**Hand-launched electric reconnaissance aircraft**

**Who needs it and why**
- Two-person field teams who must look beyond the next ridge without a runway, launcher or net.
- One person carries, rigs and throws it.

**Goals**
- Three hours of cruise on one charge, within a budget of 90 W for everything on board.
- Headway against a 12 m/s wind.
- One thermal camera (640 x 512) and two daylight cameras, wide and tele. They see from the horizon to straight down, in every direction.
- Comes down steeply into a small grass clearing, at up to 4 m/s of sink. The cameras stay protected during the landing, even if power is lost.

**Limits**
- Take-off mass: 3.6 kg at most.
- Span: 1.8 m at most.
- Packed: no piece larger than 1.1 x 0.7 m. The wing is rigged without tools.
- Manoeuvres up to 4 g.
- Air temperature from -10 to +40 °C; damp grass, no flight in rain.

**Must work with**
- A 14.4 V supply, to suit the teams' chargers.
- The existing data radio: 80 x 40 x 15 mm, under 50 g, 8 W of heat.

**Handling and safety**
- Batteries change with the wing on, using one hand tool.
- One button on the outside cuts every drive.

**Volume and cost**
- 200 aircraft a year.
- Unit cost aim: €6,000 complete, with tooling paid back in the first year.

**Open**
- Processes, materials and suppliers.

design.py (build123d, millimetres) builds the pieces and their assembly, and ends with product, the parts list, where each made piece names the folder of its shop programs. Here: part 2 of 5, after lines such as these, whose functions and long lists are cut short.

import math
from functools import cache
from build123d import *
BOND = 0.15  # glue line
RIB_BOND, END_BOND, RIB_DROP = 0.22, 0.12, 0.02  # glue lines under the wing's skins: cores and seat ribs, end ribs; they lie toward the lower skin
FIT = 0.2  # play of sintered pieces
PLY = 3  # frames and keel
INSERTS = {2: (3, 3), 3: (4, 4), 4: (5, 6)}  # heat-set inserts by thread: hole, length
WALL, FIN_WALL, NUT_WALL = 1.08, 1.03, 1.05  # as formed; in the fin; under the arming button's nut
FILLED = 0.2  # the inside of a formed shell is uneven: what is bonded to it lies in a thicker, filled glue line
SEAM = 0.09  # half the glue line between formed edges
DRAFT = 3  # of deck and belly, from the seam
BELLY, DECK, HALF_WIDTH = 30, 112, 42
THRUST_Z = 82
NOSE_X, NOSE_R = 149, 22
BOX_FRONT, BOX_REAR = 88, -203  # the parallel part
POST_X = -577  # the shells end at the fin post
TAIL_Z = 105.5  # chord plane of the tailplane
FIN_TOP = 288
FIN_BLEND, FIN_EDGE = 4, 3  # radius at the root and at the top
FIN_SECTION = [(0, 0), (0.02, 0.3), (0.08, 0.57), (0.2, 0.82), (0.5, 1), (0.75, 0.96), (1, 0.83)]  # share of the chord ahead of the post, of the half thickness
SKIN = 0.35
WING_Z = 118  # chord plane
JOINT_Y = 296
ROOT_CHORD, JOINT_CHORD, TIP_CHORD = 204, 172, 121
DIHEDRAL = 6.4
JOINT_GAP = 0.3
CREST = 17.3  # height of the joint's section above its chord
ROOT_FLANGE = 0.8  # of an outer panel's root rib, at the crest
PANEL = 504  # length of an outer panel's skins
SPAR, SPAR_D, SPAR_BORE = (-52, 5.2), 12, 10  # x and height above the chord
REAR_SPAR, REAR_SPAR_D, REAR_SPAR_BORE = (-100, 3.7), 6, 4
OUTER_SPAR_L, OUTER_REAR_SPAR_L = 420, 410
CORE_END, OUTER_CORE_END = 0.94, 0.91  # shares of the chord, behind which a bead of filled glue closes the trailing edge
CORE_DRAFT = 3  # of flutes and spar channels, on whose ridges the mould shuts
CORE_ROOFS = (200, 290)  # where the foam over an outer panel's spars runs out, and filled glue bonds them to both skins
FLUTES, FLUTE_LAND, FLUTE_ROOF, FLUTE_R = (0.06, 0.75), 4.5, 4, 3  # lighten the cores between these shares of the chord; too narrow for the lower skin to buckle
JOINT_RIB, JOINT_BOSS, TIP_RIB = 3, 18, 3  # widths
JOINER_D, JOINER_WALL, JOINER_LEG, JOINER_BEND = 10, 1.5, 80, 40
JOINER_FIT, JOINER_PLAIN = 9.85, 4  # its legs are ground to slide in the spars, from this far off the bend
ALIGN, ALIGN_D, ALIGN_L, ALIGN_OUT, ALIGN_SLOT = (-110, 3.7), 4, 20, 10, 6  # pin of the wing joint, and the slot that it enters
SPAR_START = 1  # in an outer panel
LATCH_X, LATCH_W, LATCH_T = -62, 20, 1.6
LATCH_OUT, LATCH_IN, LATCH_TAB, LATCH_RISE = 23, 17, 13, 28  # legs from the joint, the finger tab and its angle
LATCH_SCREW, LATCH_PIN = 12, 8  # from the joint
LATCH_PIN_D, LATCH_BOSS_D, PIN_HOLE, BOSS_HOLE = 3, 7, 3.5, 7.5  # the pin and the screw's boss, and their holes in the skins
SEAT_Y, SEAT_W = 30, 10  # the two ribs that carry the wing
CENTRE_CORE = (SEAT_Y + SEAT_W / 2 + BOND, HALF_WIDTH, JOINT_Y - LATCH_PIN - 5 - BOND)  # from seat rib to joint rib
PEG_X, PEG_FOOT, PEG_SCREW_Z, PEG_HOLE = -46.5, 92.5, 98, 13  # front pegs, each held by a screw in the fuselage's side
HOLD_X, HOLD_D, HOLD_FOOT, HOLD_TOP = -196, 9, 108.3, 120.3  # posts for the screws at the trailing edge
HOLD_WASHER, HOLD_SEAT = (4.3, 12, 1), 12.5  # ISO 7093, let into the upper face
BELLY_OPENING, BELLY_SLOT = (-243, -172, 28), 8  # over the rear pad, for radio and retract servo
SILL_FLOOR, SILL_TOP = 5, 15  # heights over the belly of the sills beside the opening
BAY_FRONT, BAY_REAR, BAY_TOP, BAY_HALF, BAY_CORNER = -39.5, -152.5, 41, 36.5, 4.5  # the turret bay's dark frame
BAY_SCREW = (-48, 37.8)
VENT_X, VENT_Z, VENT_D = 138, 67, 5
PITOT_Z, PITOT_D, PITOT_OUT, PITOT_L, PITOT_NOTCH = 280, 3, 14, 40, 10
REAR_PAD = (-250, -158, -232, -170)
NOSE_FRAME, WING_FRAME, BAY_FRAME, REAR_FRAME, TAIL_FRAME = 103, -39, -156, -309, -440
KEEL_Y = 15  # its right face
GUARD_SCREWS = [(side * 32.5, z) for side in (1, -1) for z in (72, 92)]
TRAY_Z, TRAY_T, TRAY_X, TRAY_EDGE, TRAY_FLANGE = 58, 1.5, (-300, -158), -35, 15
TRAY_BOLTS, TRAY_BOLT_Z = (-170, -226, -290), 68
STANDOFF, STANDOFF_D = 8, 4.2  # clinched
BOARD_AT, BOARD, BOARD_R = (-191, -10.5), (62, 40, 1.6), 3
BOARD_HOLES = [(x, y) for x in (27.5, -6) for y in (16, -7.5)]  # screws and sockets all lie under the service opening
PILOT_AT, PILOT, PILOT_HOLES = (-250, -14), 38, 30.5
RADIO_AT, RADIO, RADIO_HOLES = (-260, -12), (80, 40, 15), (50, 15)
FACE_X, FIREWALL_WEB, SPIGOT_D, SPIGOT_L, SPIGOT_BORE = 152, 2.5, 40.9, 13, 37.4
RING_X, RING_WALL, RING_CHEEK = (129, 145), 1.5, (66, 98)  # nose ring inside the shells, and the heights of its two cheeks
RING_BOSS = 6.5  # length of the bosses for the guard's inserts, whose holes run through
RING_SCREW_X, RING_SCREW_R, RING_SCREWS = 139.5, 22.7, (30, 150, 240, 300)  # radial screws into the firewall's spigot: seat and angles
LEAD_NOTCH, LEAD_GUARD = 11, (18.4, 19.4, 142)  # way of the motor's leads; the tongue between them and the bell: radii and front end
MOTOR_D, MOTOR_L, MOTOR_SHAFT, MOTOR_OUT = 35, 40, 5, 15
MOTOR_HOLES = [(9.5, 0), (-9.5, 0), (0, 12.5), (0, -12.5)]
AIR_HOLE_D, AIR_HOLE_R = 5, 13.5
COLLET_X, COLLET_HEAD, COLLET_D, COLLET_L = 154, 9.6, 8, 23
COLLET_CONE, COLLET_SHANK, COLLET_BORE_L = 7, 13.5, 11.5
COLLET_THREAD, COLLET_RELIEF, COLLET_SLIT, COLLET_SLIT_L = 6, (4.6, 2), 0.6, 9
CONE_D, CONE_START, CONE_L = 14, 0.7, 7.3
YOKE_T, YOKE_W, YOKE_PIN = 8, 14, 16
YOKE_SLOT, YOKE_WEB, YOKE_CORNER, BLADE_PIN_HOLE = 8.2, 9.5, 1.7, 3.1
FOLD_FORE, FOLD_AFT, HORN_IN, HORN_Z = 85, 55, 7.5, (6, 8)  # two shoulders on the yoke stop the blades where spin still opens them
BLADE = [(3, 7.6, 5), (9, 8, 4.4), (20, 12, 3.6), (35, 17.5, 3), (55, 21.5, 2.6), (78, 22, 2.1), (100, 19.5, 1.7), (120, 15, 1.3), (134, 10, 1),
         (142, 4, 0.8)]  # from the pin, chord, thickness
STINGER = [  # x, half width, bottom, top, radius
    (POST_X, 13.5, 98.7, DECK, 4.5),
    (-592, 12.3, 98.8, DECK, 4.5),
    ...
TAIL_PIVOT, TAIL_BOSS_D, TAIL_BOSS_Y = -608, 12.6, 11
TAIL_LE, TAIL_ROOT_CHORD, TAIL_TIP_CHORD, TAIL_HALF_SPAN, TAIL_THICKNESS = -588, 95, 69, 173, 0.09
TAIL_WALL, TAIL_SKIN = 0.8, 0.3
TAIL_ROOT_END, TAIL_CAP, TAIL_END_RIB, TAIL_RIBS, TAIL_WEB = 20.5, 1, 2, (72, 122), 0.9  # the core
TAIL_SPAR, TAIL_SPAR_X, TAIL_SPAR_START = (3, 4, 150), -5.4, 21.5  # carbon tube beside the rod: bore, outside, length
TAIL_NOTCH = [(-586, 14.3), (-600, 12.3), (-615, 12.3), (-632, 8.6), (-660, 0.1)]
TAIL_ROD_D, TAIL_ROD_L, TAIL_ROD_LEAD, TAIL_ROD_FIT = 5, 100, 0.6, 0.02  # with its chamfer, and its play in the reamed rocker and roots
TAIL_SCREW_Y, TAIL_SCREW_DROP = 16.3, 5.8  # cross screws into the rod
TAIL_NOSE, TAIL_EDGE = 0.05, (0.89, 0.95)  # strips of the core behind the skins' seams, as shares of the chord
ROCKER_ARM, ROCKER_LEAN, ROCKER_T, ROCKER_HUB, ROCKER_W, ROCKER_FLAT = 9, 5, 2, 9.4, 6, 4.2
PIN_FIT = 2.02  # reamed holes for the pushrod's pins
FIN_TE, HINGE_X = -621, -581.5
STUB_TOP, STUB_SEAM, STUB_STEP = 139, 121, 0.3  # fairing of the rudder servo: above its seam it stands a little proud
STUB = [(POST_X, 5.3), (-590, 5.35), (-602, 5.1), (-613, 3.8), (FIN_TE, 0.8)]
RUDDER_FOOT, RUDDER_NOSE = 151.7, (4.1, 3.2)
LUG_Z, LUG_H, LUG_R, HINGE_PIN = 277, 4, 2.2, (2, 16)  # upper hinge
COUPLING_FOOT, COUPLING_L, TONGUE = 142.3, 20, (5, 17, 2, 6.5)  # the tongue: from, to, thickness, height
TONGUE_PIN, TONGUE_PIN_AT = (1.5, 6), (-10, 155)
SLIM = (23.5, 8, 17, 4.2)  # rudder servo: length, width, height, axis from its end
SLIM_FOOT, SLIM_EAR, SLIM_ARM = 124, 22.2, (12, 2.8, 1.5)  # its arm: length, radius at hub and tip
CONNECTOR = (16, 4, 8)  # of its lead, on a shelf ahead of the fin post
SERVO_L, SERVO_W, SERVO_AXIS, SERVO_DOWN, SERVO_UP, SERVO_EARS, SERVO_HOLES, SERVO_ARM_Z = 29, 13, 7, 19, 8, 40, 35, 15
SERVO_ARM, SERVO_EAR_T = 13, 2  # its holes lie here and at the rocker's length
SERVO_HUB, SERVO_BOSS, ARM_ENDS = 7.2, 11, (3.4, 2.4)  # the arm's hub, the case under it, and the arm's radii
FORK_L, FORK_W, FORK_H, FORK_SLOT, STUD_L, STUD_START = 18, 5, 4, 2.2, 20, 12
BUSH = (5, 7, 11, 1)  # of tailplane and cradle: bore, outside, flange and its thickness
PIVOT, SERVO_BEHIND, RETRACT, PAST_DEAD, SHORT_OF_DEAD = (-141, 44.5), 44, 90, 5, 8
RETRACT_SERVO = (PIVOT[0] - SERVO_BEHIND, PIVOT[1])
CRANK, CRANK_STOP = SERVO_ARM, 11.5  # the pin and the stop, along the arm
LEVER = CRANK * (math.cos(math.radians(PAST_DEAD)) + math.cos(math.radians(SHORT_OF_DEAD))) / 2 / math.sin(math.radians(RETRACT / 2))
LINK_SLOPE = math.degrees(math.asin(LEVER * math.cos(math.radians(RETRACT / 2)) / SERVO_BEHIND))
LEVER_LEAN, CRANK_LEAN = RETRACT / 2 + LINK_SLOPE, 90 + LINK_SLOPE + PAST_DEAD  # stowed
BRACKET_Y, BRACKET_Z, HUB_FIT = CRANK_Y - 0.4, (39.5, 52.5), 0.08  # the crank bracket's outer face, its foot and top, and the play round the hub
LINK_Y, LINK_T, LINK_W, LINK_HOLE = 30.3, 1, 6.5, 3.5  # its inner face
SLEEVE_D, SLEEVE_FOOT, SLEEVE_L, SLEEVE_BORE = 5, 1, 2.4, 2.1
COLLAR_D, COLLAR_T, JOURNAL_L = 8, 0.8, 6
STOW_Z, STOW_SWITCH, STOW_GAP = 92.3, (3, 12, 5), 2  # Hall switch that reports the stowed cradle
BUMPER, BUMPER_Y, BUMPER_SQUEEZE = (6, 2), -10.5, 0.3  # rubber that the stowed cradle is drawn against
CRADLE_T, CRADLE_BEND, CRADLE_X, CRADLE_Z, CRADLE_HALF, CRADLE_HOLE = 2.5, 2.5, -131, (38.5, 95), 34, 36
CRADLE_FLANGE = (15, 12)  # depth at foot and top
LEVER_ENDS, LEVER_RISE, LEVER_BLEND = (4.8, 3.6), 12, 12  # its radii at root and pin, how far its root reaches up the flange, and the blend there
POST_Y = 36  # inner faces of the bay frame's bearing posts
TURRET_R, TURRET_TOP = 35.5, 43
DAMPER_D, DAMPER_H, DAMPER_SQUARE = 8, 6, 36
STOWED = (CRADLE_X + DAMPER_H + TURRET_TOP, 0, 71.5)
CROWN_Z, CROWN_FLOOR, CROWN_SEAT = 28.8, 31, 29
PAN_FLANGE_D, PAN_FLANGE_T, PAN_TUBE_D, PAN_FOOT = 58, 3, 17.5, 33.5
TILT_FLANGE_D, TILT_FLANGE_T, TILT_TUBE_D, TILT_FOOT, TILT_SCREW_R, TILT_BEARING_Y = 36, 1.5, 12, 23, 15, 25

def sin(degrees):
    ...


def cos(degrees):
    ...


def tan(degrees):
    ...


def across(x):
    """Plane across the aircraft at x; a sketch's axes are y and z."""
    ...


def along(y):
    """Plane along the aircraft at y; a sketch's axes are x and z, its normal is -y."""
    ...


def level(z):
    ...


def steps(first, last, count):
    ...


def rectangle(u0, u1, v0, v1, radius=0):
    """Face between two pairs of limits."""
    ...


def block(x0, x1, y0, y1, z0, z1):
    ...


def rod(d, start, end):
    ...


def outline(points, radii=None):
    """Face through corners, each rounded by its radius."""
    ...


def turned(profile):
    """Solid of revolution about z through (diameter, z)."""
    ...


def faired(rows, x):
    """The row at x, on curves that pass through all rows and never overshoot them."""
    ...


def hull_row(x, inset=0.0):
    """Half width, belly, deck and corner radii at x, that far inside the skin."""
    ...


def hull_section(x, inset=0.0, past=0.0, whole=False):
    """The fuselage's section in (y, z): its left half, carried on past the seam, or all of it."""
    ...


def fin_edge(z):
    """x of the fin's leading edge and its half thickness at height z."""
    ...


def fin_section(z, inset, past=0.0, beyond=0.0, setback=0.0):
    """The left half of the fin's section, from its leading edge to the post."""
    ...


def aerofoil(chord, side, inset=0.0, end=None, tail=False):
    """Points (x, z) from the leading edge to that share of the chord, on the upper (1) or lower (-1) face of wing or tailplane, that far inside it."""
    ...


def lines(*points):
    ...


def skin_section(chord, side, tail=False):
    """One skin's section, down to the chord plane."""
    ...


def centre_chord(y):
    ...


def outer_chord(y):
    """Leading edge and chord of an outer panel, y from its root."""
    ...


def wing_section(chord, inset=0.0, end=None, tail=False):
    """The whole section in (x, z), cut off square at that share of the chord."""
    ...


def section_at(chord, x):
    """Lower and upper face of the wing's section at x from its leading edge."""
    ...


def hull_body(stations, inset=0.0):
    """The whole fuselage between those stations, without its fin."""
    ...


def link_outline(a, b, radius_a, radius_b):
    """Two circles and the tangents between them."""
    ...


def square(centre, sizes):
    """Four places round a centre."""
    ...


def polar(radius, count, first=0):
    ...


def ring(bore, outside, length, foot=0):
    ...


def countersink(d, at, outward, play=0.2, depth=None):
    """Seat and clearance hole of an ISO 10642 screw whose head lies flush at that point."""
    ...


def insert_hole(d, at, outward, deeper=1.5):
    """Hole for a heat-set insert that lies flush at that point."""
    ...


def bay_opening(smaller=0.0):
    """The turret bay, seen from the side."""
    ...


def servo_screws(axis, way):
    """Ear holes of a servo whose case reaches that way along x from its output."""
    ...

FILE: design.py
def belly_sill(hand):
    """Bonded in the corner beside the belly opening; it leads the plate's load up into the wall."""
    def section(x):
        half, low = hull_row(x, WALL + FILLED)[0], hull_row(x)[1]
        corners = [(BELLY_OPENING[2] + 1, low), (half + 1, low), (half + 1, low + SILL_TOP), (half - 1, low + SILL_TOP), (half - 4.5, low + SILL_FLOOR),
                   (BELLY_OPENING[2] + 1, low + SILL_FLOOR)]
        return across(x) * outline([(hand * y, z) for y, z in corners])

    with BuildPart() as sill:
        loft([section(x) for x in (REAR_PAD[0], BOX_REAR - 20, BOX_REAR + 5, BAY_FRAME - BOND)], ruled=True)
        add(hull_body(steps(POST_X, BOX_REAR, 14), WALL + FILLED).fuse(hull_body([BOX_REAR, BAY_FRAME], WALL + FILLED)), mode=Mode.INTERSECT)
    return sill.part


def make_left_sill():
    return belly_sill(1)


def make_right_sill():
    return belly_sill(-1)


def make_servo_block():
    """Bonded to the keel, with the thread for one of the tail servo's bolts at its origin."""
    with BuildPart() as anchor:
        extrude(rectangle(SERVO_L / 2 - SERVO_HOLES / 2 + 0.3, 5, -5, 5, 1), amount=-4.5)
        add(insert_hole(2, (0, 0, 0), (0, 0, 1)), mode=Mode.SUBTRACT)
    return anchor.part


def tray_holes():
    standoffs = [(BOARD_AT[0] + x, BOARD_AT[1] + y) for x, y in BOARD_HOLES] + square(PILOT_AT, (PILOT_HOLES, PILOT_HOLES))
    return standoffs, square(RADIO_AT, RADIO_HOLES)


def tray_sketch(edge):
    """The tray's flat part, up to that y."""
    with BuildSketch() as sketch:
        add(outline([(TRAY_X[0], TRAY_EDGE), (TRAY_X[1], TRAY_EDGE), (TRAY_X[1], edge), (TRAY_X[0], edge)], [4, 4]))
        for places, d in zip(tray_holes(), (STANDOFF_D, 2.4)):
            with Locations(places):
                Circle(d / 2, mode=Mode.SUBTRACT)
        add(rectangle(BOARD_AT[0], BOARD_AT[0] + 22, BOARD_AT[1] - 20, BOARD_AT[1] + 14, 6), mode=Mode.SUBTRACT)
    return sketch.sketch


def make_equipment_tray():
    """Aluminium, bolted to the keel by its flange; it spreads the radio's heat."""
    edge = KEEL_Y - 2 * TRAY_T
    with BuildPart() as tray:
        extrude(level(TRAY_Z) * tray_sketch(edge), amount=TRAY_T)
        with BuildSketch(across(TRAY_X[0])):
            with Locations((edge, TRAY_Z + 2 * TRAY_T)):
                Circle(2 * TRAY_T)
                Circle(TRAY_T, mode=Mode.SUBTRACT)
            add(rectangle(edge, KEEL_Y, TRAY_Z, TRAY_Z + 2 * TRAY_T), mode=Mode.INTERSECT)
            add(rectangle(KEEL_Y - TRAY_T, KEEL_Y, TRAY_Z + 2 * TRAY_T, TRAY_Z + TRAY_FLANGE))
        extrude(amount=TRAY_X[1] - TRAY_X[0])
        for x in TRAY_BOLTS:
            add(rod(3.4, (x, edge, TRAY_BOLT_Z), (x, KEEL_Y, TRAY_BOLT_Z)), mode=Mode.SUBTRACT)
    return tray.part


def make_power_board():
    with BuildPart() as board:
        with BuildSketch():
            RectangleRounded(*BOARD[:2], BOARD_R)
            with Locations(BOARD_HOLES):
                Circle(1.6, mode=Mode.SUBTRACT)
        extrude(amount=BOARD[2])
    return board.part


# ---------------------------------------------------------------- wing, about its leading edge and chord plane
def centre_holes(side):
    """Round holes (x, y, d) in the centre panel's upper or lower skin."""
    holes = [(HOLD_X, SEAT_Y, HOLD_SEAT if side > 0 else HOLD_D + 1), (LATCH_X, JOINT_Y - LATCH_PIN, PIN_HOLE) if side > 0 else (PEG_X, SEAT_Y, PEG_HOLE)]
    return [(x, hand * y, d) for x, y, d in holes for hand in (1, -1)]


def centre_skin(side):
    with BuildPart() as skin:
        loft([along(y) * skin_section(centre_chord(y), side) for y in (SEAM - JOINT_Y, -HALF_WIDTH, HALF_WIDTH, JOINT_Y - SEAM)], ruled=True)
        split(bisect_by=level(side * SEAM), keep=Keep.TOP if side > 0 else Keep.BOTTOM)
        for x, y, d in centre_holes(side):
            add(rod(d, (x, y, -10), (x, y, 25)), mode=Mode.SUBTRACT)
    return skin.part


def make_centre_upper_skin():
    return centre_skin(1)


def make_centre_lower_skin():
    return centre_skin(-1)


def outer_skin(side, hand):
    with BuildPart() as skin:
        loft([along(hand * y) * Pos(outer_chord(y)[0], 0) * skin_section(outer_chord(y)[1], side) for y in (SEAM, PANEL)], ruled=True)
        split(bisect_by=level(side * SEAM), keep=Keep.TOP if side > 0 else Keep.BOTTOM)
        if side > 0:
            add(rod(BOSS_HOLE, (LATCH_X, hand * LATCH_SCREW, 0), (LATCH_X, hand * LATCH_SCREW, 25)), mode=Mode.SUBTRACT)
    return skin.part


def make_left_upper_skin():
    return outer_skin(1, 1)


def make_left_lower_skin():
    return outer_skin(-1, 1)


def make_right_upper_skin():
    return outer_skin(1, -1)


def make_right_lower_skin():
    return outer_skin(-1, -1)


def rib_sketch(nose, chord, end):
    """The section inside the skins, with both spar holes and lightening holes, in (x, z)."""
    with BuildSketch() as sketch:
        add(Pos(nose, -RIB_DROP) * wing_section(chord, SKIN + RIB_BOND, end))
        for at, d in ((SPAR, SPAR_D), (REAR_SPAR, REAR_SPAR_D)):
            with Locations(at):
                Circle(d / 2 + 0.05, mode=Mode.SUBTRACT)
        for first, last in ((nose - 0.11 * chord, SPAR[0] + 16), (SPAR[0] - 18, REAR_SPAR[0] + 13)):
            (low_a, high_a), (low_b, high_b) = (section_at(chord, x - nose) for x in (first, last))
            add(link_outline((first, (low_a + high_a) / 2), (last, (low_b + high_b) / 2), (high_a - low_a) / 2 - 3.4, (high_b - low_b) / 2 - 3.4),
                mode=Mode.SUBTRACT)
    return sketch.sketch


def spar_channels(start, ends):
    """Open below, so that a core drops over the two spars; they run between these y."""
    def section(x, z, radius):
        return along(start) * link_outline((x, z), (x, z - 15), radius, radius + 15 * sin(CORE_DRAFT))

    return [Solid.extrude(section(*at, d / 2 + BOND), (0, end - start, 0)) for at, d, end in zip((SPAR, REAR_SPAR), (SPAR_D, REAR_SPAR_D), ends)]


def flutes(ends, bays):
    """Open below, two in each bay between nose, spars and trailing edge. The ends are (y, leading edge, chord)."""
    def section(y, nose, chord, bay, k):
        beside_spars = [x + way * (d / 2 + FLUTE_LAND) for (x, _), d in ((SPAR, SPAR_D), (REAR_SPAR, REAR_SPAR_D)) for way in (1, -1)]
        first, last = [nose - FLUTES[0] * chord, *beside_spars, nose - FLUTES[1] * chord][2 * bay:2 * bay + 2]
        width = (first - last - FLUTE_LAND) / 2
        front = first - k * (width + FLUTE_LAND)
        sides = [[(x + way * z * tan(CORE_DRAFT), z) for z in (-12, section_at(chord, x - nose)[1] - SKIN - FLUTE_ROOF)] for x, way in ((front, -1), (front - width, 1))]
        return (along(y) * outline([*sides[0], *sides[1][::-1]], [0, FLUTE_R, FLUTE_R])).outer_wire()

    return [Solid.make_loft([section(*end, bay, k) for end in ends], True) for bay in range(bays) for k in (0, 1)]


def centre_channels(hand):
    """Of a centre core, or with no hand of the middle core."""
    ends = [hand * y for y in (SEAT_Y, JOINT_Y)] if hand else (-SEAT_Y, SEAT_Y)
    return spar_channels(-JOINT_Y, (JOINT_Y, JOINT_Y)) + flutes([(y, 0, centre_chord(y)) for y in ends], 3)


def outer_channels(hand):
    ends = [hand * (SPAR_START + length + 2) for length in (OUTER_SPAR_L, OUTER_REAR_SPAR_L)]
    slots = [Solid.extrude_taper(level(z) * rectangle(x - d / 2 - BOND, x + d / 2 + BOND, hand * roof, end), (0, 0, 12), CORE_DRAFT)
             for (x, z), d, roof, end in zip((SPAR, REAR_SPAR), (SPAR_D, REAR_SPAR_D), CORE_ROOFS, ends)]
    return spar_channels(0, ends) + slots + flutes([(hand * y, *outer_chord(y)) for y in (0, PANEL + TIP_RIB)], 2)


def wing_core(stations, end, channels):
    """Fills a panel from nose to trailing edge: it holds both skins against buckling and backs their seams. Stations are (y, leading edge, chord)."""
    with BuildPart() as core:
        loft([along(y) * Pos(nose, -RIB_DROP) * wing_section(chord, SKIN + RIB_BOND, end) for y, nose, chord in stations], ruled=True)
        add(channels, mode=Mode.SUBTRACT)
    return core.part


def centre_core(stations, hand):
    return wing_core([(y, 0, centre_chord(y)) for y in stations], CORE_END, centre_channels(hand))


def make_middle_core():
    """Between the seat ribs."""
    return centre_core([side * (SEAT_Y - SEAT_W / 2 - BOND) for side in (1, -1)], 0)


def make_left_centre_core():
    return centre_core(CENTRE_CORE, 1)


def make_right_centre_core():
    return centre_core([-y for y in CENTRE_CORE], -1)


def outer_core(hand):
    return wing_core([(hand * y, *outer_chord(y)) for y in (JOINT_BOSS + BOND, PANEL - TIP_RIB - BOND)], OUTER_CORE_END, outer_channels(hand))


def make_left_outer_core():
    return outer_core(1)


def make_right_outer_core():
    return outer_core(-1)


def make_tip_rib():
    nose, chord = outer_chord(PANEL)
    with BuildPart() as rib:
        extrude(Pos(nose, 0) * wing_section(chord, SKIN + END_BOND, 0.975), amount=TIP_RIB)
    return rib.part


def make_seat_rib():
    """Carries the wing on the fuselage: a peg at the spar and a post at the trailing edge."""
    with BuildPart() as rib:
        extrude(along(0) * rib_sketch(0, ROOT_CHORD, 0.975), amount=SEAT_W / 2, both=True)
        with BuildSketch(along(0)):
            add(link_outline((-114, 7.3), (-165, 4.1), 5.5, 1.8))
        extrude(amount=SEAT_W, both=True, mode=Mode.SUBTRACT)
        with BuildSketch(level(PEG_FOOT - WING_Z)):
            with Locations((PEG_X, 0)):
                RectangleRounded(SEAT_W, SEAT_W, 2)
        extrude(amount=WING_Z - PEG_FOOT - 2)
        chamfer(rib.faces().sort_by(Axis.Z)[0].edges(), 0.8)
        add(rod(HOLD_D, (HOLD_X, 0, HOLD_FOOT - WING_Z), (HOLD_X, 0, HOLD_TOP - WING_Z)))
        add(rod(HOLD_SEAT, (HOLD_X, 0, HOLD_TOP - WING_Z), (HOLD_X, 0, 20)), mode=Mode.SUBTRACT)
        add(rod(4.5, (HOLD_X, 0, -20), (HOLD_X, 0, 20)), mode=Mode.SUBTRACT)
        add(rod(INSERTS[4][0], (PEG_X, -SEAT_W, PEG_SCREW_Z - WING_Z), (PEG_X, SEAT_W, PEG_SCREW_Z - WING_Z)), mode=Mode.SUBTRACT)
    return rib.part


def joint_bosses(chord):
    """The parts of a joint rib that reach further in, round the spars and the alignment pin and under the latch."""
    with BuildSketch() as sketch:
        add(wing_section(chord, SKIN + END_BOND + 0.06, 0.9))
        add([rectangle(-300, ALIGN[0] - 5.5, -20, 30), rectangle(REAR_SPAR[0] + 5, LATCH_X - 5, -20, 30), rectangle(SPAR[0] + 8, 5, -20, 30)], mode=Mode.SUBTRACT)
    return sketch.sketch


def centre_joint_rib(hand):
    """About the joint's plane."""
    with BuildPart() as rib:
        extrude(along(0) * wing_section(JOINT_CHORD, SKIN + END_BOND, 0.98), amount=JOINT_RIB, dir=(0, -hand, 0))
        extrude(along(0) * joint_bosses(JOINT_CHORD), amount=LATCH_PIN + 5, dir=(0, -hand, 0))
        for (x, z), d in ((SPAR, SPAR_D), (REAR_SPAR, REAR_SPAR_D)):
            add(rod(d + 0.2, (x, -20, z), (x, 20, z)), mode=Mode.SUBTRACT)
        add(rod(ALIGN_D + BOND, (ALIGN[0], 0, ALIGN[1]), (ALIGN[0], hand * (ALIGN_OUT - ALIGN_L), ALIGN[1])), mode=Mode.SUBTRACT)
        add(rod(LATCH_PIN_D + BOND, (LATCH_X, -hand * LATCH_PIN, CREST + 2 - 10), (LATCH_X, -hand * LATCH_PIN, CREST)), mode=Mode.SUBTRACT)
    return rib.part


def make_left_joint_rib():
    return centre_joint_rib(1)


def make_right_joint_rib():
    return centre_joint_rib(-1)


def panel_place(hand):
    """An outer panel's frame, from the centre panel's: it hinges up about the joint's crest."""
    return Pos(0, hand * (JOINT_Y + JOINT_GAP), CREST) * Rot(hand * DIHEDRAL, 0, 0) * Pos(0, hand * ROOT_FLANGE, -CREST)


def outer_root_rib(hand):
    """Its flange is a wedge that makes up the dihedral; the alignment pin's slot lies along the chord, so that it only sets the incidence."""
    back = panel_place(hand).inverse()
    with BuildPart() as rib:
        extrude(along(0) * wing_section(JOINT_CHORD), amount=5, dir=(0, -hand, 0))
        add(back * block(-200, 10, hand * (JOINT_Y + JOINT_GAP), hand * (JOINT_Y - 20), -20, 30), mode=Mode.SUBTRACT)
        extrude(along(0) * Pos(outer_chord(JOINT_RIB)[0], 0) * wing_section(outer_chord(JOINT_RIB)[1], SKIN + END_BOND, 0.98), amount=JOINT_RIB, dir=(0, hand, 0))
        extrude(along(0) * Pos(outer_chord(JOINT_BOSS)[0], 0) * joint_bosses(outer_chord(JOINT_BOSS)[1]), amount=JOINT_BOSS, dir=(0, hand, 0))
        add(rod(LATCH_BOSS_D, (LATCH_X, hand * LATCH_SCREW, CREST - 4), (LATCH_X, hand * LATCH_SCREW, CREST)))
        add(rod(SPAR_D + 0.2, (SPAR[0], -20, SPAR[1]), (SPAR[0], 20, SPAR[1])), mode=Mode.SUBTRACT)
        add(rod(REAR_SPAR_D + 0.2, (REAR_SPAR[0], hand * SPAR_START, REAR_SPAR[1]), (REAR_SPAR[0], hand * 20, REAR_SPAR[1])), mode=Mode.SUBTRACT)
        ends = [(ALIGN[0] + way * (ALIGN_SLOT - ALIGN_D) / 2, ALIGN[1]) for way in (1, -1)]
        slot = [(along(hand * (JOINT_Y + y)) * link_outline(*ends, r, r)).outer_wire()
                for y, r in ((0, ALIGN_D / 2 + 1.2), (JOINT_GAP + 1, ALIGN_D / 2 + FIT / 2), (ALIGN_OUT + 1, ALIGN_D / 2 + FIT / 2))]
        add(back * Solid.make_loft(slot, True), mode=Mode.SUBTRACT)
        add(insert_hole(3, (LATCH_X, hand * LATCH_SCREW, CREST), (0, 0, 1)), mode=Mode.SUBTRACT)
    return rib.part


def make_left_root_rib():
    return outer_root_rib(1)


def make_right_root_rib():
    return outer_root_rib(-1)


def make_wing_joiner():
    """Bent tube, about the corner of its legs' axes; the outer leg points to +y."""
    half = JOINER_BEND * tan(DIHEDRAL / 2)
    way = Vector(0, cos(DIHEDRAL), sin(DIHEDRAL))
    with BuildPart() as joiner:
        with BuildLine():
            Line((0, -JOINER_LEG, 0), (0, -half, 0))
            TangentArc((0, -half, 0), way * half, tangent=(0, 1, 0))
            Line(way * half, way * JOINER_LEG)
        with BuildSketch(along(-JOINER_LEG)):
            Circle(JOINER_D / 2)
            Circle(JOINER_D / 2 - JOINER_WALL, mode=Mode.SUBTRACT)
        sweep()
        for leg in (way, Vector(0, -1, 0)):
            ground = [(JOINER_FIT, JOINER_PLAIN), (JOINER_FIT, JOINER_LEG - 0.5), (JOINER_FIT - 1, JOINER_LEG), (JOINER_D + 1, JOINER_LEG + 1), (JOINER_D + 1, JOINER_PLAIN)]
            add(Plane((0, 0, 0), z_dir=leg) * turned(ground), mode=Mode.SUBTRACT)
    return joiner.part


def make_wing_latch():
    """Screwed on an outer panel, about the joint's crest with +y outboard; its hole drops over the centre panel's pin."""
    knee = (-LATCH_IN, 0.25)
    path = [(LATCH_OUT * cos(DIHEDRAL), LATCH_OUT * sin(DIHEDRAL)), (0, 0), knee, (knee[0] - LATCH_TAB * cos(LATCH_RISE), knee[1] + LATCH_TAB * sin(LATCH_RISE))]
    with BuildPart() as latch:
        with BuildSketch(across(-LATCH_W / 2)):
            add(outline([*path, *((y, z + LATCH_T / cos(DIHEDRAL)) for y, z in path[::-1])], [0, 0, 6, 0, 0, 4.4]))
        extrude(amount=LATCH_W)
        with BuildSketch(level(-1)):
            add(outline([(-LATCH_W / 2, path[3][0]), (LATCH_W / 2, path[3][0]), (LATCH_W / 2, path[0][0]), (-LATCH_W / 2, path[0][0])], [6, 6, 4, 4]))
        extrude(amount=12, mode=Mode.INTERSECT)
        add(Rot(DIHEDRAL, 0, 0) * rod(3.4, (0, LATCH_SCREW + ROOT_FLANGE, -2), (0, LATCH_SCREW + ROOT_FLANGE, 4)), mode=Mode.SUBTRACT)
        add(rod(LATCH_PIN_D + FIT, (0, -LATCH_PIN - JOINT_GAP, -1), (0, -LATCH_PIN - JOINT_GAP, 4)), mode=Mode.SUBTRACT)
    return latch.part


# ---------------------------------------------------------------- tail
def make_tail_block():
    """Closes the shells: fin post, fairing of the rudder servo, and the pointed tail that carries the tailplane's bushes."""
    def section(x, half, low, high, radius):
        drop = half * tan(DRAFT)
        return across(x) * outline([(0, low), (half, low + drop), (half, high - drop), (0, high), (-half, high - drop), (-half, low + drop)],
                                   [0, radius, radius, 0, radius, radius])

    post_half = lambda z: (fin_edge(z)[1] - FIN_WALL) * FIN_SECTION[-1][1] - 0.45
    post_top, pocket, hub = FIN_TOP - FIN_EDGE - 0.5, FORK_W / 2 + 0.3, ROCKER_W / 2 + 0.3
    with BuildPart() as tail:
        loft([section(x, *faired(STINGER[::-1], x)) for x in steps(POST_X, STINGER[-1][0], 8)])
        add(rod(TAIL_BOSS_D, (TAIL_PIVOT, -TAIL_BOSS_Y, TAIL_Z), (TAIL_PIVOT, TAIL_BOSS_Y, TAIL_Z)))
        for side in (1, -1):
            add(rod(TAIL_BOSS_D, (TAIL_PIVOT, side * TAIL_BOSS_Y, TAIL_Z), (TAIL_PIVOT, side * 15, TAIL_Z)), mode=Mode.SUBTRACT)
        for foot, proud in ((TAIL_Z + 2, 0), (STUB_SEAM, STUB_STEP)):
            with BuildSketch(level(foot)):
                with BuildLine():
                    for side in (1, -1):
                        Spline(*((x, side * (y + proud)) for x, y in STUB))
                    for x, y in (STUB[0], STUB[-1]):
                        Line((x, y + proud), (x, -y - proud))
                make_face()
            extrude(amount=STUB_TOP - foot, dir=(0, 0, 1))
        extrude(across(POST_X) * hull_section(POST_X, WALL + FILLED, whole=True), amount=8)  # spigot
        with BuildSketch(across(POST_X)):
            add(outline([(post_half(DECK), TAIL_Z), (post_half(DECK), DECK), (post_half(post_top), post_top), (-post_half(post_top), post_top),
                         (-post_half(DECK), DECK), (-post_half(DECK), TAIL_Z)]))
        extrude(amount=5)  # fin post
        with BuildSketch(level(LUG_Z)):
            with Locations((HINGE_X, 0)):
                Circle(LUG_R)
            add(rectangle(HINGE_X, POST_X + 1, -LUG_R + 0.1, LUG_R - 0.1))
            with Locations((HINGE_X, 0)):
                Circle(HINGE_PIN[0] / 2 + FIT / 2, mode=Mode.SUBTRACT)
        extrude(amount=LUG_H)
        add(block(POST_X, HINGE_X + SLIM[3] - SLIM[0] - FIT, -SLIM[1] / 2 - BOND, SLIM[1] / 2 + BOND, SLIM_FOOT, STUB_TOP + 1), mode=Mode.SUBTRACT)
        add(rod(1.7, (HINGE_X - SLIM_EAR, 0, STUB_TOP), (HINGE_X - SLIM_EAR, 0, STUB_TOP - 8)), mode=Mode.SUBTRACT)
        add(block(POST_X, POST_X + CONNECTOR[0] + 2, -2.6, 2.6, SLIM_FOOT - 1, SLIM_FOOT))  # shelf for the connector
        add(block(POST_X - 1, POST_X + 6, -CONNECTOR[1] / 2 - 0.4, CONNECTOR[1] / 2 + 0.4, SLIM_FOOT, STUB_TOP + 1), mode=Mode.SUBTRACT)  # way for it and the lead
        add(block(TAIL_PIVOT - 5.7, POST_X + 9, -pocket, pocket, TAIL_Z + 3, TAIL_Z + 12.5), mode=Mode.SUBTRACT)  # fork and pushrod
        add(block(TAIL_PIVOT - 6.1, POST_X + 9, -ROCKER_T / 2 - 0.4, ROCKER_T / 2 + 0.4, TAIL_Z, TAIL_Z + 12.5), mode=Mode.SUBTRACT)
        add([block(TAIL_PIVOT, POST_X + 9, -hub, hub, TAIL_Z - ROCKER_FLAT - 0.3, DECK - 1), rod(ROCKER_HUB + 0.6, (TAIL_PIVOT, -hub, TAIL_Z), (TAIL_PIVOT, hub, TAIL_Z))],
            mode=Mode.SUBTRACT)  # the rocker's hub
        add(rod(BUSH[1], (TAIL_PIVOT, -15, TAIL_Z), (TAIL_PIVOT, 15, TAIL_Z)), mode=Mode.SUBTRACT)
        add(rod(5, (TAIL_PIVOT, 0, TAIL_Z), (TAIL_PIVOT, 0, TAIL_Z - 10)), mode=Mode.SUBTRACT)  # lets the rocker's screw in, and drains the slot
        # hollows that keep the tail light, all open to the slot or the fin
        extrude(across(TAIL_PIVOT + 7.5) * rectangle(-9.8, 9.8, TAIL_Z - 4.3, TAIL_Z + 3.9, 3), amount=POST_X + 9 - TAIL_PIVOT - 7.5, mode=Mode.SUBTRACT)
        add([block(TAIL_PIVOT - 22, front, -half, half, TAIL_Z - 2.6, TAIL_Z + 3) for front, half in ((TAIL_PIVOT - 5, 5), (TAIL_PIVOT, hub))], mode=Mode.SUBTRACT)
        add(block(TAIL_PIVOT + 2, POST_X - 1, -3.9, 3.9, DECK + 0.5, SLIM_FOOT - 1), mode=Mode.SUBTRACT)
        add(block(TAIL_PIVOT - 5.5, TAIL_PIVOT + 1, -2.6, 2.6, DECK, STUB_TOP - 1), mode=Mode.SUBTRACT)
        with BuildSketch(across(POST_X + 1)):
            flank_line = [(post_half(z) - TAIL_WALL - 0.05, z) for z in (SLIM_FOOT + 7, LUG_Z - 4)]
            add(outline([*flank_line, *((-y, z) for y, z in flank_line[::-1])]))
        extrude(amount=5, mode=Mode.SUBTRACT)
    return tail.part


def rod_holes():
    """Along the tail rod: the threads for both halves and the rocker."""
    return [TAIL_ROD_L / 2 + k * TAIL_SCREW_Y for k in (-1, 0, 1)]


def make_tail_rod():
    with BuildPart() as shaft:
        Cylinder(TAIL_ROD_D / 2, TAIL_ROD_L, align=(Align.CENTER, Align.CENTER, Align.MIN))
        chamfer(shaft.edges().filter_by(GeomType.CIRCLE), TAIL_ROD_LEAD)
        add([rod(2, (0, -TAIL_ROD_D, z), (0, TAIL_ROD_D, z)) for z in rod_holes()], mode=Mode.SUBTRACT)
    return shaft.part


def leaning(length, lean):
    """End of an arm that leans aft from upright, in (x, z)."""
    return Vector(-length * sin(lean), length * cos(lean))


def rocker_outline():
    return (link_outline((0, 0), leaning(ROCKER_ARM, ROCKER_LEAN), ROCKER_HUB / 2, 2.6) - rectangle(-9, 9, -ROCKER_FLAT, -9)).face()

def make_tail_rocker():
    """A countersunk cross screw draws its hub onto the rod, without play."""
    with BuildPart() as rocker:
        extrude(rocker_outline(), amount=ROCKER_W / 2, both=True)
        for foot in (ROCKER_T / 2, -ROCKER_T / 2 - ROCKER_W):
            add(ring(ROCKER_HUB + 0.02, 4 * ROCKER_ARM, ROCKER_W, foot), mode=Mode.SUBTRACT)
        Hole((TAIL_ROD_D + TAIL_ROD_FIT) / 2)
        with Locations(leaning(ROCKER_ARM, ROCKER_LEAN)):
            Hole(PIN_FIT / 2)
        add(countersink(2, (0, -ROCKER_FLAT, 0), (0, -1, 0)), mode=Mode.SUBTRACT)
    return rocker.part


def tail_chord(y):
    return TAIL_ROOT_CHORD + (TAIL_TIP_CHORD - TAIL_ROOT_CHORD) * y / TAIL_HALF_SPAN


def tail_loft(hand, stations, section):
    """About the pivot, through a section that is made from the chord."""
    return Solid.make_loft([(along(hand * y) * Pos(TAIL_LE - TAIL_PIVOT, 0) * section(tail_chord(y))).outer_wire() for y in stations], True)


def tail_room(chord, inset):
    """The tailplane's section that far inside its faces, without nose and trailing edge."""
    upper, lower = ([Vector(p) for p in aerofoil(chord, side, inset, 0.8, tail=True)[4:]] for side in (1, -1))
    return Face(Wire([Edge.make_spline(upper), Edge.make_spline(lower), *lines(upper[0], lower[0]), *lines(upper[-1], lower[-1])]))


def tailplane_core(hand):
    """Root with the sockets of rod and spar, web, ribs, edge strips and tip cap in one; the spar is bonded into it and two skins over it."""
    socket, tip = TAIL_ROD_L / 2 + 0.5, TAIL_HALF_SPAN - TAIL_CAP
    front, rear = TAIL_ROD_D / 2 + 1.1, TAIL_SPAR_X - TAIL_SPAR[1] / 2 - 1.1
    ribs = [(TAIL_ROOT_END, TAIL_ROOT_END + TAIL_END_RIB), *((y, y + TAIL_WEB) for y in TAIL_RIBS), (tip - TAIL_END_RIB, tip)]
    at_share = lambda share, y: (TAIL_LE - TAIL_PIVOT - share * tail_chord(y), hand * y)
    with BuildPart() as core:
        with BuildSketch():
            add([outline([at_share(a, 0), at_share(b, 0), at_share(b, tip), at_share(a, tip)]) for a, b in ((-0.01, TAIL_NOSE), TAIL_EDGE)])
            add([rectangle(-80, 30, hand * a, hand * b) for a, b in ribs])
            add(rectangle(-TAIL_WEB / 2, TAIL_WEB / 2, 0, hand * tip))
            add(rectangle(rear, front, 0, hand * (socket + 1.5)))
        extrude(amount=9, both=True)
        add(tail_loft(hand, (TAIL_ROOT_END, tip), lambda chord: wing_section(chord, TAIL_SKIN + BOND, TAIL_EDGE[1] - 0.005, tail=True)), mode=Mode.INTERSECT)
        for stations in ((TAIL_NOTCH[-1][1], TAIL_ROOT_END), (tip, TAIL_HALF_SPAN)):
            add(tail_loft(hand, stations, lambda chord: wing_section(chord, tail=True)))
        add(tail_loft(hand, (0, TAIL_ROOT_END - 1), lambda chord: tail_room(chord, TAIL_WALL + 0.05)) - block(rear, front + 2, -30, 30, -9, 9), mode=Mode.SUBTRACT)
        with BuildSketch():
            add(outline([(x - TAIL_PIVOT, hand * y) for x, y in [*TAIL_NOTCH, (TAIL_NOTCH[-1][0], -1), (TAIL_NOTCH[0][0], -1)]]))
        extrude(amount=9, both=True, mode=Mode.SUBTRACT)
        add(Pos(0, hand * TAIL_SCREW_Y) * turned([(0, -TAIL_SCREW_DROP), (6.6, -TAIL_SCREW_DROP), (7.2, -3), (0, -3)]))
        add(rod(TAIL_ROD_D + TAIL_ROD_FIT, (0, 0, 0), (0, hand * socket, 0)), mode=Mode.SUBTRACT)
        add(rod(TAIL_SPAR[1] + BOND, (TAIL_SPAR_X, 0, 0), (TAIL_SPAR_X, hand * (TAIL_SPAR_START + TAIL_SPAR[2]), 0)), mode=Mode.SUBTRACT)
        add(countersink(2, (0, hand * TAIL_SCREW_Y, -TAIL_SCREW_DROP), (0, 0, -1), 0.05, TAIL_SCREW_DROP), mode=Mode.SUBTRACT)
    return core.part


def make_left_tailplane_core():
    return tailplane_core(1)


def make_right_tailplane_core():
    return tailplane_core(-1)


def tail_skin(hand):
    """The upper skin of that half; turned over, the lower skin of the other."""
    with BuildPart() as skin:
        add(tail_loft(hand, (TAIL_ROOT_END + SEAM, TAIL_HALF_SPAN - TAIL_CAP - SEAM), lambda chord: skin_section(chord, 1, tail=True)))
        split(bisect_by=level(SEAM), keep=Keep.TOP)
    return skin.part


def make_tail_skin_a():
    return tail_skin(1)


def make_tail_skin_b():
    return tail_skin(-1)


def tongue_pin_hole():
    return rod(TONGUE_PIN[0], (TONGUE_PIN_AT[0], -5, TONGUE_PIN_AT[1]), (TONGUE_PIN_AT[0], 5, TONGUE_PIN_AT[1]))


def make_rudder():
    """About its hinge line; hollow, and open toward the fin post. It comes off when its two pins are driven through."""
    def section(z, inset=0.0):
        nose = RUDDER_NOSE[0] + (RUDDER_NOSE[1] - RUDDER_NOSE[0]) * (z - RUDDER_FOOT) / (FIN_TOP - RUDDER_FOOT)
        if inset:
            return level(z) * outline([(5, -2), (5, 2), (0, nose - inset), (-26, (nose - 0.5) / 3 + 0.5 - inset), (-26, inset - 0.5 - (nose - 0.5) / 3),
                                       (0, inset - nose)])
        return level(z) * link_outline((0, 0), (FIN_TE - HINGE_X + 0.5, 0), nose, 0.5)

    with BuildPart() as rudder:
        loft([section(RUDDER_FOOT), section(FIN_TOP)], ruled=True)
        for low, high in ((RUDDER_FOOT + TONGUE[3] + 2, 208), (209, FIN_TOP - 1)):
            hollow = Solid.make_loft([section(z, TAIL_WALL + 0.05).outer_wire() for z in (low, high)], True)
            add(hollow - block(-LUG_R - 2, 6, -6, 6, FIN_TOP - HINGE_PIN[1] - 1, FIN_TOP), mode=Mode.SUBTRACT)
        add(block(-LUG_R - 0.8, 6, -6, 6, LUG_Z - FIT, LUG_Z + LUG_H + FIT), mode=Mode.SUBTRACT)
        add([rod(HINGE_PIN[0], (0, 0, FIN_TOP - HINGE_PIN[1] - 2), (0, 0, FIN_TOP)), tongue_pin_hole()], mode=Mode.SUBTRACT)
        add(block(-TONGUE[1] - FIT, 6, -TONGUE[2] / 2 - 0.1, TONGUE[2] / 2 + 0.1, RUDDER_FOOT, RUDDER_FOOT + TONGUE[3] + FIT), mode=Mode.SUBTRACT)
    return rudder.part


def spline_top():
    return SLIM_FOOT + SLIM[2] + 3.5


def slim_arm(foot, play=0.0):
    return Solid.extrude(level(foot) * link_outline((0, 0), (-SLIM_ARM[0], 0), SLIM_ARM[1] + play, SLIM_ARM[2] + play), (0, 0, spline_top() - COUPLING_FOOT))


def make_rudder_coupling():
    """Bonded over the servo's arm and screwed down with it; its tongue is pinned in the rudder's foot."""
    with BuildPart() as coupling:
        extrude(level(COUPLING_FOOT) * link_outline((0, 0), (-COUPLING_L, 0), 3.9, 2.2), amount=RUDDER_FOOT - COUPLING_FOOT)
        add(block(-TONGUE[1], -TONGUE[0], -TONGUE[2] / 2, TONGUE[2] / 2, RUDDER_FOOT, RUDDER_FOOT + TONGUE[3]))
        add([slim_arm(COUPLING_FOOT, FIT / 2), tongue_pin_hole()], mode=Mode.SUBTRACT)
        for d, low, high in ((2.2, COUPLING_FOOT, RUDDER_FOOT), (4.4, spline_top() + 2, RUDDER_FOOT)):
            add(rod(d, (0, 0, low), (0, 0, high)), mode=Mode.SUBTRACT)
    return coupling.part


def make_pitot_fairing():
    """Blister on both sides of the fin's top, round the pitot tube; about the tube's axis at the leading edge."""
    nose = fin_edge(PITOT_Z)[0]
    with BuildPart() as blister:
        with BuildSketch():
            with BuildLine():
                Spline((2.5, 2.5), (-2, 3.7), (-10, 4.9), (-17, 5), (-23, 4.7))
                Polyline((-23, 4.7), (-23, 0), (2.5, 0), (2.5, 2.5))
            make_face()
        revolve(axis=Axis.X)
        fin = Solid.make_loft([fin_section(z, -0.05, 1) for z in (PITOT_Z - 6, PITOT_Z + 6)], True).moved(Pos(-nose, 0, -PITOT_Z))
        add([fin, fin.mirror(Plane.XZ), rod(PITOT_D + 0.1, (5, 0, 0), (-5, 0, 0))], mode=Mode.SUBTRACT)
    return blister.part


# ---------------------------------------------------------------- propeller drive, with z forward
def firewall_profile():
    """(diameter, z) from the outer face."""
    cap = FACE_X - NOSE_X
    return [(9, 0), (2 * NOSE_R - 4, 0), (2 * NOSE_R, -cap + 0.5), (2 * NOSE_R, -cap), (SPIGOT_D, -cap), (SPIGOT_D, -cap - SPIGOT_L + 0.4),
            (SPIGOT_D - 0.8, -cap - SPIGOT_L),
            (SPIGOT_BORE, -cap - SPIGOT_L), (SPIGOT_BORE, -FIREWALL_WEB), (9, -FIREWALL_WEB)]


def ring_screw(angle, radius=RING_SCREW_R):
    """A point on the axis of a screw in the nose ring, and the way out."""
    outward = Vector(0, cos(angle), sin(angle))
    return Vector(RING_SCREW_X, 0, THRUST_Z) + outward * radius, outward


def make_firewall():
    """Its spigot is bonded and screwed in the nose ring, and notched below for the motor's leads."""
    with BuildPart() as wall:
        add(turned(firewall_profile()))
        with Locations(MOTOR_HOLES):
            Hole(1.7, FIREWALL_WEB + 1)
        with Locations(polar(AIR_HOLE_R, 4, 45)):
            Hole(AIR_HOLE_D / 2, FIREWALL_WEB + 1)
        add(block(-LEAD_NOTCH / 2, LEAD_NOTCH / 2, 0, -NOSE_R, NOSE_X - FACE_X - 0.5, -30), mode=Mode.SUBTRACT)
        for angle in RING_SCREWS:
            add(Rot(0, 0, angle) * rod(2, (0, 0, RING_SCREW_X - FACE_X), (NOSE_R, 0, RING_SCREW_X - FACE_X)), mode=Mode.SUBTRACT)
    return wall.part


def make_nose_ring():
    """Laps both shells inside the flare of the nose, which it can't pass; its cheeks run back to the nose frame and take the guard's screws."""
    rear, front, frame, seat = *RING_X, NOSE_FRAME + PLY, NOSE_X - SPIGOT_L
    axis = lambda d, first, last: rod(d, (first, 0, THRUST_Z), (last, 0, THRUST_Z))
    tongue = LEAD_NOTCH / 2 - 0.3
    with BuildPart() as nose:
        add(block(rear, front, -HALF_WIDTH, HALF_WIDTH, BELLY, DECK))
        add(block(frame, rear, -HALF_WIDTH, HALF_WIDTH, *RING_CHEEK))
        add(hull_body(steps(NOSE_FRAME, seat, 6), WALL + BOND + RING_WALL), mode=Mode.SUBTRACT)
        for y, z in GUARD_SCREWS:
            add(block(frame, frame + RING_BOSS, y - math.copysign(4, y), 1.5 * y, z - 4, z + 4))
            add(rod(INSERTS[3][0], (frame, y, z), (frame + RING_BOSS, y, z)), mode=Mode.SUBTRACT)
        add(block(rear, seat, -tongue - 1.8, tongue + 1.8, BELLY, THRUST_Z - 10))
        add(hull_body(steps(BOX_FRONT, NOSE_X, 10), WALL + BOND), mode=Mode.INTERSECT)
        add([axis(SPIGOT_D + BOND, seat - 0.3, NOSE_X), axis(2 * LEAD_GUARD[0], frame, NOSE_X)], mode=Mode.SUBTRACT)
        add(block(rear, NOSE_X, -tongue, tongue, THRUST_Z - LEAD_GUARD[1] - 7, THRUST_Z), mode=Mode.SUBTRACT)
        add((axis(2 * LEAD_GUARD[1], rear, LEAD_GUARD[2]) - axis(2 * LEAD_GUARD[0], rear, NOSE_X)) & block(rear, NOSE_X, -tongue, tongue, BELLY, THRUST_Z))
        for side in (1, -1):
            add(Solid.extrude(along(side * 10) * link_outline((VENT_X, VENT_Z), (seat - 2, VENT_Z), *[VENT_D / 2 + 0.3] * 2), (0, side * 30, 0)), mode=Mode.SUBTRACT)
        for angle in RING_SCREWS:
            add([rod(d, ring_screw(angle, first)[0], ring_screw(angle, 35)[0]) for d, first in ((2.2, LEAD_GUARD[1]), (4.2, RING_SCREW_R))], mode=Mode.SUBTRACT)
    return nose.part


def collet_outside():
    relief = COLLET_SHANK + COLLET_RELIEF[1]
    return [(COLLET_HEAD, 0), (COLLET_D - 0.05, COLLET_CONE), (COLLET_D - 0.05, COLLET_SHANK), (COLLET_RELIEF[0], COLLET_SHANK), (COLLET_RELIEF[0], relief),
            (COLLET_THREAD, relief), (COLLET_THREAD, COLLET_L - 0.7), (COLLET_THREAD - 1.4, COLLET_L)]


def make_collet():
    """The nut draws its slit cone into the cone ring, which closes it on the motor's shaft."""
    with BuildPart() as collet:
        add(turned([(MOTOR_SHAFT, 0), *collet_outside(), (0, COLLET_L), (0, COLLET_BORE_L), (MOTOR_SHAFT, COLLET_BORE_L)]))
        add(block(-COLLET_HEAD, COLLET_HEAD, -COLLET_SLIT / 2, COLLET_SLIT / 2, 0, COLLET_SLIT_L), mode=Mode.SUBTRACT)
    return collet.part


def cone_bore():
    """(diameter, z) in the collet's frame."""
    taper = (COLLET_HEAD - COLLET_D + 0.05) / COLLET_CONE
    return [(COLLET_HEAD - taper * CONE_START, CONE_START), (COLLET_D + 0.1, (COLLET_HEAD - COLLET_D - 0.1) / taper), (COLLET_D + 0.1, CONE_START + CONE_L)]


def cone_outside():
    top = CONE_START + CONE_L
    return [(CONE_D - 2, CONE_START), (CONE_D, CONE_START + 1), (CONE_D, top - 0.3), (CONE_D - 0.6, top)]


def make_cone_ring():
    with BuildPart() as cone:
        add(turned([*cone_bore(), *cone_outside()[::-1]]))
    return cone.part


def horn_reach():
    """From the axis to the edge that a blade's neck meets, folded fully forward."""
    neck = faired(BLADE, HORN_Z[0])[1] / 2
    return YOKE_PIN + (HORN_Z[0] * cos(FOLD_FORE) - neck) / sin(FOLD_FORE)


def yoke_outline(rounded=True):
    """Seen along the blades' pins."""
    half, reach = YOKE_T / 2, horn_reach()
    horn = [(HORN_IN, half), (HORN_IN, HORN_Z[1]), (reach, HORN_Z[1]), (reach, half)]
    corners = [*horn, (YOKE_PIN + half, half), (YOKE_PIN + half, -half)]
    radii = [1.6 * rounded, 1, 0.5, 1.6 * rounded, half - 0.4, half - 0.4]
    return outline([*corners, *((-x, z) for x, z in corners[::-1])], radii + radii[::-1])


def make_propeller_yoke():
    """About its centre; the blades hinge along y, and a shoulder bridges the front of each fork."""
    with BuildPart() as yoke:
        with BuildSketch(along(0)):
            add(yoke_outline())
            with Locations((YOKE_PIN, 0), (-YOKE_PIN, 0)):
                Circle(BLADE_PIN_HOLE / 2, mode=Mode.SUBTRACT)
        extrude(amount=YOKE_W / 2, both=True)
        Hole(COLLET_D / 2)
        with BuildSketch(level(-YOKE_T)):
            add([rectangle(side * YOKE_WEB, side * 30, -YOKE_SLOT / 2, YOKE_SLOT / 2, YOKE_CORNER) for side in (1, -1)])
        extrude(amount=YOKE_T + HORN_Z[0], mode=Mode.SUBTRACT)
    return yoke.part


# ---------------------------------------------------------------- turret retract
def make_bay_rim():
    """The dark frame of the turret bay, with the cradle's two bearing posts."""
    rear, front = BAY_REAR + BOND, BAY_FRONT - BOND
    inner = HALF_WIDTH - WALL - FILLED
    with BuildPart() as rim:
        with BuildSketch(across(rear)):
            rise = HALF_WIDTH * tan(DRAFT)
            add(outline([(0, BELLY), (HALF_WIDTH, BELLY + rise), (HALF_WIDTH, BAY_TOP - BOND), (-HALF_WIDTH, BAY_TOP - BOND), (-HALF_WIDTH, BELLY + rise)],
                        [0, 1.5, 0, 0, 1.5]))
        extrude(amount=front - rear)
        extrude(along(0) * bay_opening(BOND), amount=HALF_WIDTH, both=True, mode=Mode.INTERSECT)
        add(block(rear, front, -inner, inner, BAY_TOP - BAY_CORNER, BAY_TOP + 6))
        add(block(BAY_FRAME + PLY, rear + 1, -BAY_HALF + 2, BAY_HALF - 2, BELLY + 3.2, BELLY + 9))  # bears on the bay frame
        add(block(rear + 2.5, front, -BAY_HALF, BAY_HALF, 0, DECK), mode=Mode.SUBTRACT)
        add(block(rear - 1, front, -inner + 1.6, inner - 1.6, BAY_TOP - BOND, DECK), mode=Mode.SUBTRACT)
        for side in (1, -1):
            add(rod(BUSH[1] + 5, (PIVOT[0], side * POST_Y, PIVOT[1]), (PIVOT[0], side * inner, PIVOT[1])))
            add(rod(BUSH[1], (PIVOT[0], side * POST_Y, PIVOT[1]), (PIVOT[0], side * HALF_WIDTH, PIVOT[1])), mode=Mode.SUBTRACT)
            add(rod(3.4, (BAY_SCREW[0], side * BAY_HALF, BAY_SCREW[1]), (BAY_SCREW[0], side * HALF_WIDTH, BAY_SCREW[1])), mode=Mode.SUBTRACT)
    return rim.part


def make_rim_block():
    """Bonded to a frame; takes a screw of the bay rim or the belly plate along z, at its origin."""
    with BuildPart() as foot:
        extrude(rectangle(-4, WING_FRAME - BAY_SCREW[0], -4, 4), amount=-6)
        add(insert_hole(3, (0, 0, 0), (0, 0, 1), 3), mode=Mode.SUBTRACT)
    return foot.part


def cradle_plate():
    """The cradle's flat middle in (y, z)."""
    edge = CRADLE_HALF - CRADLE_T - CRADLE_BEND
    with BuildSketch() as sketch:
        add(rectangle(-edge, edge, *CRADLE_Z))
        with Locations((0, STOWED[2])):
            Circle(CRADLE_HOLE / 2, mode=Mode.SUBTRACT)
        with Locations(square((0, STOWED[2]), (DAMPER_SQUARE, DAMPER_SQUARE))):
            Circle(1.7, mode=Mode.SUBTRACT)
    return sketch.sketch


def cradle_flange(side):
    """A flange in (x, z), without its holes: it stiffens the plate up to the upper dampers, and the left one carries the lever."""
    root, (low, high), pin = CRADLE_X - CRADLE_T - CRADLE_BEND, CRADLE_Z, link_pins()[1]
    foot, top = (CRADLE_X - depth for depth in CRADLE_FLANGE)
    with BuildSketch() as sketch:
        add(outline([(root, low), (root, high), (top, high), (foot, low)], [0, 0, 2, 4]))
        if side > 0:
            add([link_outline((PIVOT[0], PIVOT[1] + rise), pin, *LEVER_ENDS) for rise in (0, LEVER_RISE)])
            fillet(sketch.vertices().sort_by_distance((foot, PIVOT[1] + LEVER_RISE + LEVER_ENDS[0], 0))[0], LEVER_BLEND)
    return sketch.sketch


def make_cradle():
    edge, root = CRADLE_HALF - CRADLE_T - CRADLE_BEND, CRADLE_X - CRADLE_T - CRADLE_BEND
    pin = Vector(PIVOT) + leaning(LEVER, LEVER_LEAN)
    with BuildPart() as cradle:
        extrude(across(CRADLE_X) * cradle_plate(), amount=-CRADLE_T)
        for side in (1, -1):
            with BuildSketch(level(CRADLE_Z[0])):
                with Locations((root, side * edge)):
                    Circle(CRADLE_BEND + CRADLE_T)
                    Circle(CRADLE_BEND, mode=Mode.SUBTRACT)
                add(rectangle(root, CRADLE_X, side * edge, side * HALF_WIDTH), mode=Mode.INTERSECT)
            extrude(amount=CRADLE_Z[1] - CRADLE_Z[0])
            extrude(along(side * CRADLE_HALF) * cradle_flange(side), amount=CRADLE_T, dir=(0, -side, 0))
        add(rod(3.1, (PIVOT[0], -HALF_WIDTH, PIVOT[1]), (PIVOT[0], HALF_WIDTH, PIVOT[1])), mode=Mode.SUBTRACT)
        add(rod(2.1, (pin.X, 0, pin.Y), (pin.X, HALF_WIDTH, pin.Y)), mode=Mode.SUBTRACT)
    return cradle.part


def link_pins():
    """The retract link's pins at the crank and at the lever, stowed, in (x, z)."""
    return Vector(RETRACT_SERVO) + leaning(CRANK, CRANK_LEAN), Vector(PIVOT) + leaning(LEVER, LEVER_LEAN)


def link_holes():
    crank, lever = link_pins()
    return [(0, 0), ((lever - crank).length, 0)]


def crank_sweep():
    """The servo's angle from stowed to lowered."""
    reach, length = Vector(PIVOT) + leaning(LEVER, LEVER_LEAN - RETRACT) - Vector(RETRACT_SERVO), link_holes()[1][0]
    short = math.degrees(math.acos((CRANK**2 + reach.length**2 - length**2) / (2 * CRANK * reach.length)))
    return round(CRANK_LEAN + 90 - LINK_SLOPE - short, 1)


def crank_stop():
    """Where the head of the stop screw touches the stowed arm's lower edge, in (x, z)."""
    taper = (ARM_ENDS[0] - ARM_ENDS[1]) / SERVO_ARM
    return Vector(RETRACT_SERVO) + leaning(CRANK_STOP, CRANK_LEAN) + leaning((ARM_ENDS[0] + 1.9 - taper * CRANK_STOP) / math.sqrt(1 - taper**2), CRANK_LEAN + 90)


def make_crank_bracket():
    """Bonded to keel and bay frame: it bears the crank's hub against the link's pull, and has the threads of the stop and the servo's bolts."""
    (x, z), stop, keel, case = RETRACT_SERVO, crank_stop(), KEEL_Y + PLY, KEEL_Y - SERVO_EAR_T + SERVO_UP
    bolts = servo_screws(RETRACT_SERVO, -1)
    with BuildPart() as bracket:
        add([block(stop.X - 3, BAY_FRAME, keel, BRACKET_Y, *BRACKET_Z), block(bolts[1][0] - 4, x, keel, case + 2.5, z - 4, z + 4)])
        extrude(along(keel) * link_outline(stop, (stop.X, z), 3, 3), amount=BRACKET_Y - keel, dir=(0, 1, 0))
        add(block(x + SERVO_AXIS - SERVO_L - 0.3, x + SERVO_AXIS + 0.3, keel, case + 0.3, BELLY, DECK), mode=Mode.SUBTRACT)
        for d, top in ((SERVO_BOSS + 0.4, case + 3.7), (SERVO_HUB + HUB_FIT, BRACKET_Y)):
            extrude(along(keel) * link_outline((x, z), (x, BELLY), d / 2, d / 2), amount=top - keel, dir=(0, 1, 0), mode=Mode.SUBTRACT)
        add([insert_hole(2, (u, keel, v), (0, -1, 0)) for u, v in bolts] + [insert_hole(2, (stop.X, BRACKET_Y, stop.Y), (0, 1, 0), 3)], mode=Mode.SUBTRACT)
    return bracket.part


def make_retract_link():
    with BuildPart() as link:
        with BuildSketch():
            add(link_outline(*link_holes(), LINK_W / 2, LINK_W / 2))
            with Locations(link_holes()):
                Circle(LINK_HOLE / 2, mode=Mode.SUBTRACT)
        extrude(amount=LINK_T)
    return link.part


def sleeve_outside():
    journal = LINK_HOLE - 0.05
    return [(SLEEVE_D, 0), (SLEEVE_D, SLEEVE_FOOT), (journal, SLEEVE_FOOT), (journal, SLEEVE_L)]


def make_link_sleeve():
    """Its screw clamps its thin end against crank or lever; the link turns on it, under its foot."""
    with BuildPart() as sleeve:
        add(turned([(SLEEVE_BORE, 0), *sleeve_outside(), (SLEEVE_BORE, SLEEVE_L)]))
    return sleeve.part


def journal_outside():
    d = BUSH[0] - 0.02
    return [(COLLAR_D, 0), (COLLAR_D, COLLAR_T), (d, COLLAR_T), (d, JOURNAL_L - 0.3), (d - 0.6, JOURNAL_L)]


def make_cradle_journal():
    """Tapped M3; a screw from inside the bay draws its collar against the cradle's flange."""
    with BuildPart() as journal:
        add(turned([(3, 0), *journal_outside(), (3, JOURNAL_L)]))
    return journal.part


def make_stow_bracket():
    """Bonded to the bay frame, about the root of its switch's arm; the cradle meets its bumper, and the cradle's magnet stops short of its switch."""
    cradle = CRADLE_X - CRADLE_T - BAY_FRAME - PLY
    reach, seat = cradle - 2 - STOW_GAP - STOW_SWITCH[0], cradle - BUMPER[1] + BUMPER_SQUEEZE
    with BuildPart() as bracket:
        add(block(0, 1.5, BUMPER_Y - 5, 8, -7, 7))
        add(block(0, reach, -1, 1, -3, 3))
        add(block(reach - 1.5, reach, BUMPER_Y, 6, -3, 3))
        add(rod(BUMPER[0], (0, BUMPER_Y, 0), (seat, BUMPER_Y, 0)))
    return bracket.part


# ---------------------------------------------------------------- turret
def turret_body(inset=0.0):
    """Round below, upright at the sides and drawn in at the crown."""
    r = TURRET_R - inset
    edges = [Edge.make_three_point_arc((0, -r), (r * sin(45), -r * sin(45)), (r, 0)),
             *lines((r, 0), (r, CROWN_FLOOR + 2 - inset / 3), (PAN_FLANGE_D / 2 + 2 - inset, TURRET_TOP - 1), (0, TURRET_TOP - 1), (0, -r))]
    return Solid.revolve(Plane.XZ * Face(Wire(edges)), 360, Axis.Z)


def tilt_screws():
    return polar(TILT_SCREW_R, 3, 90)
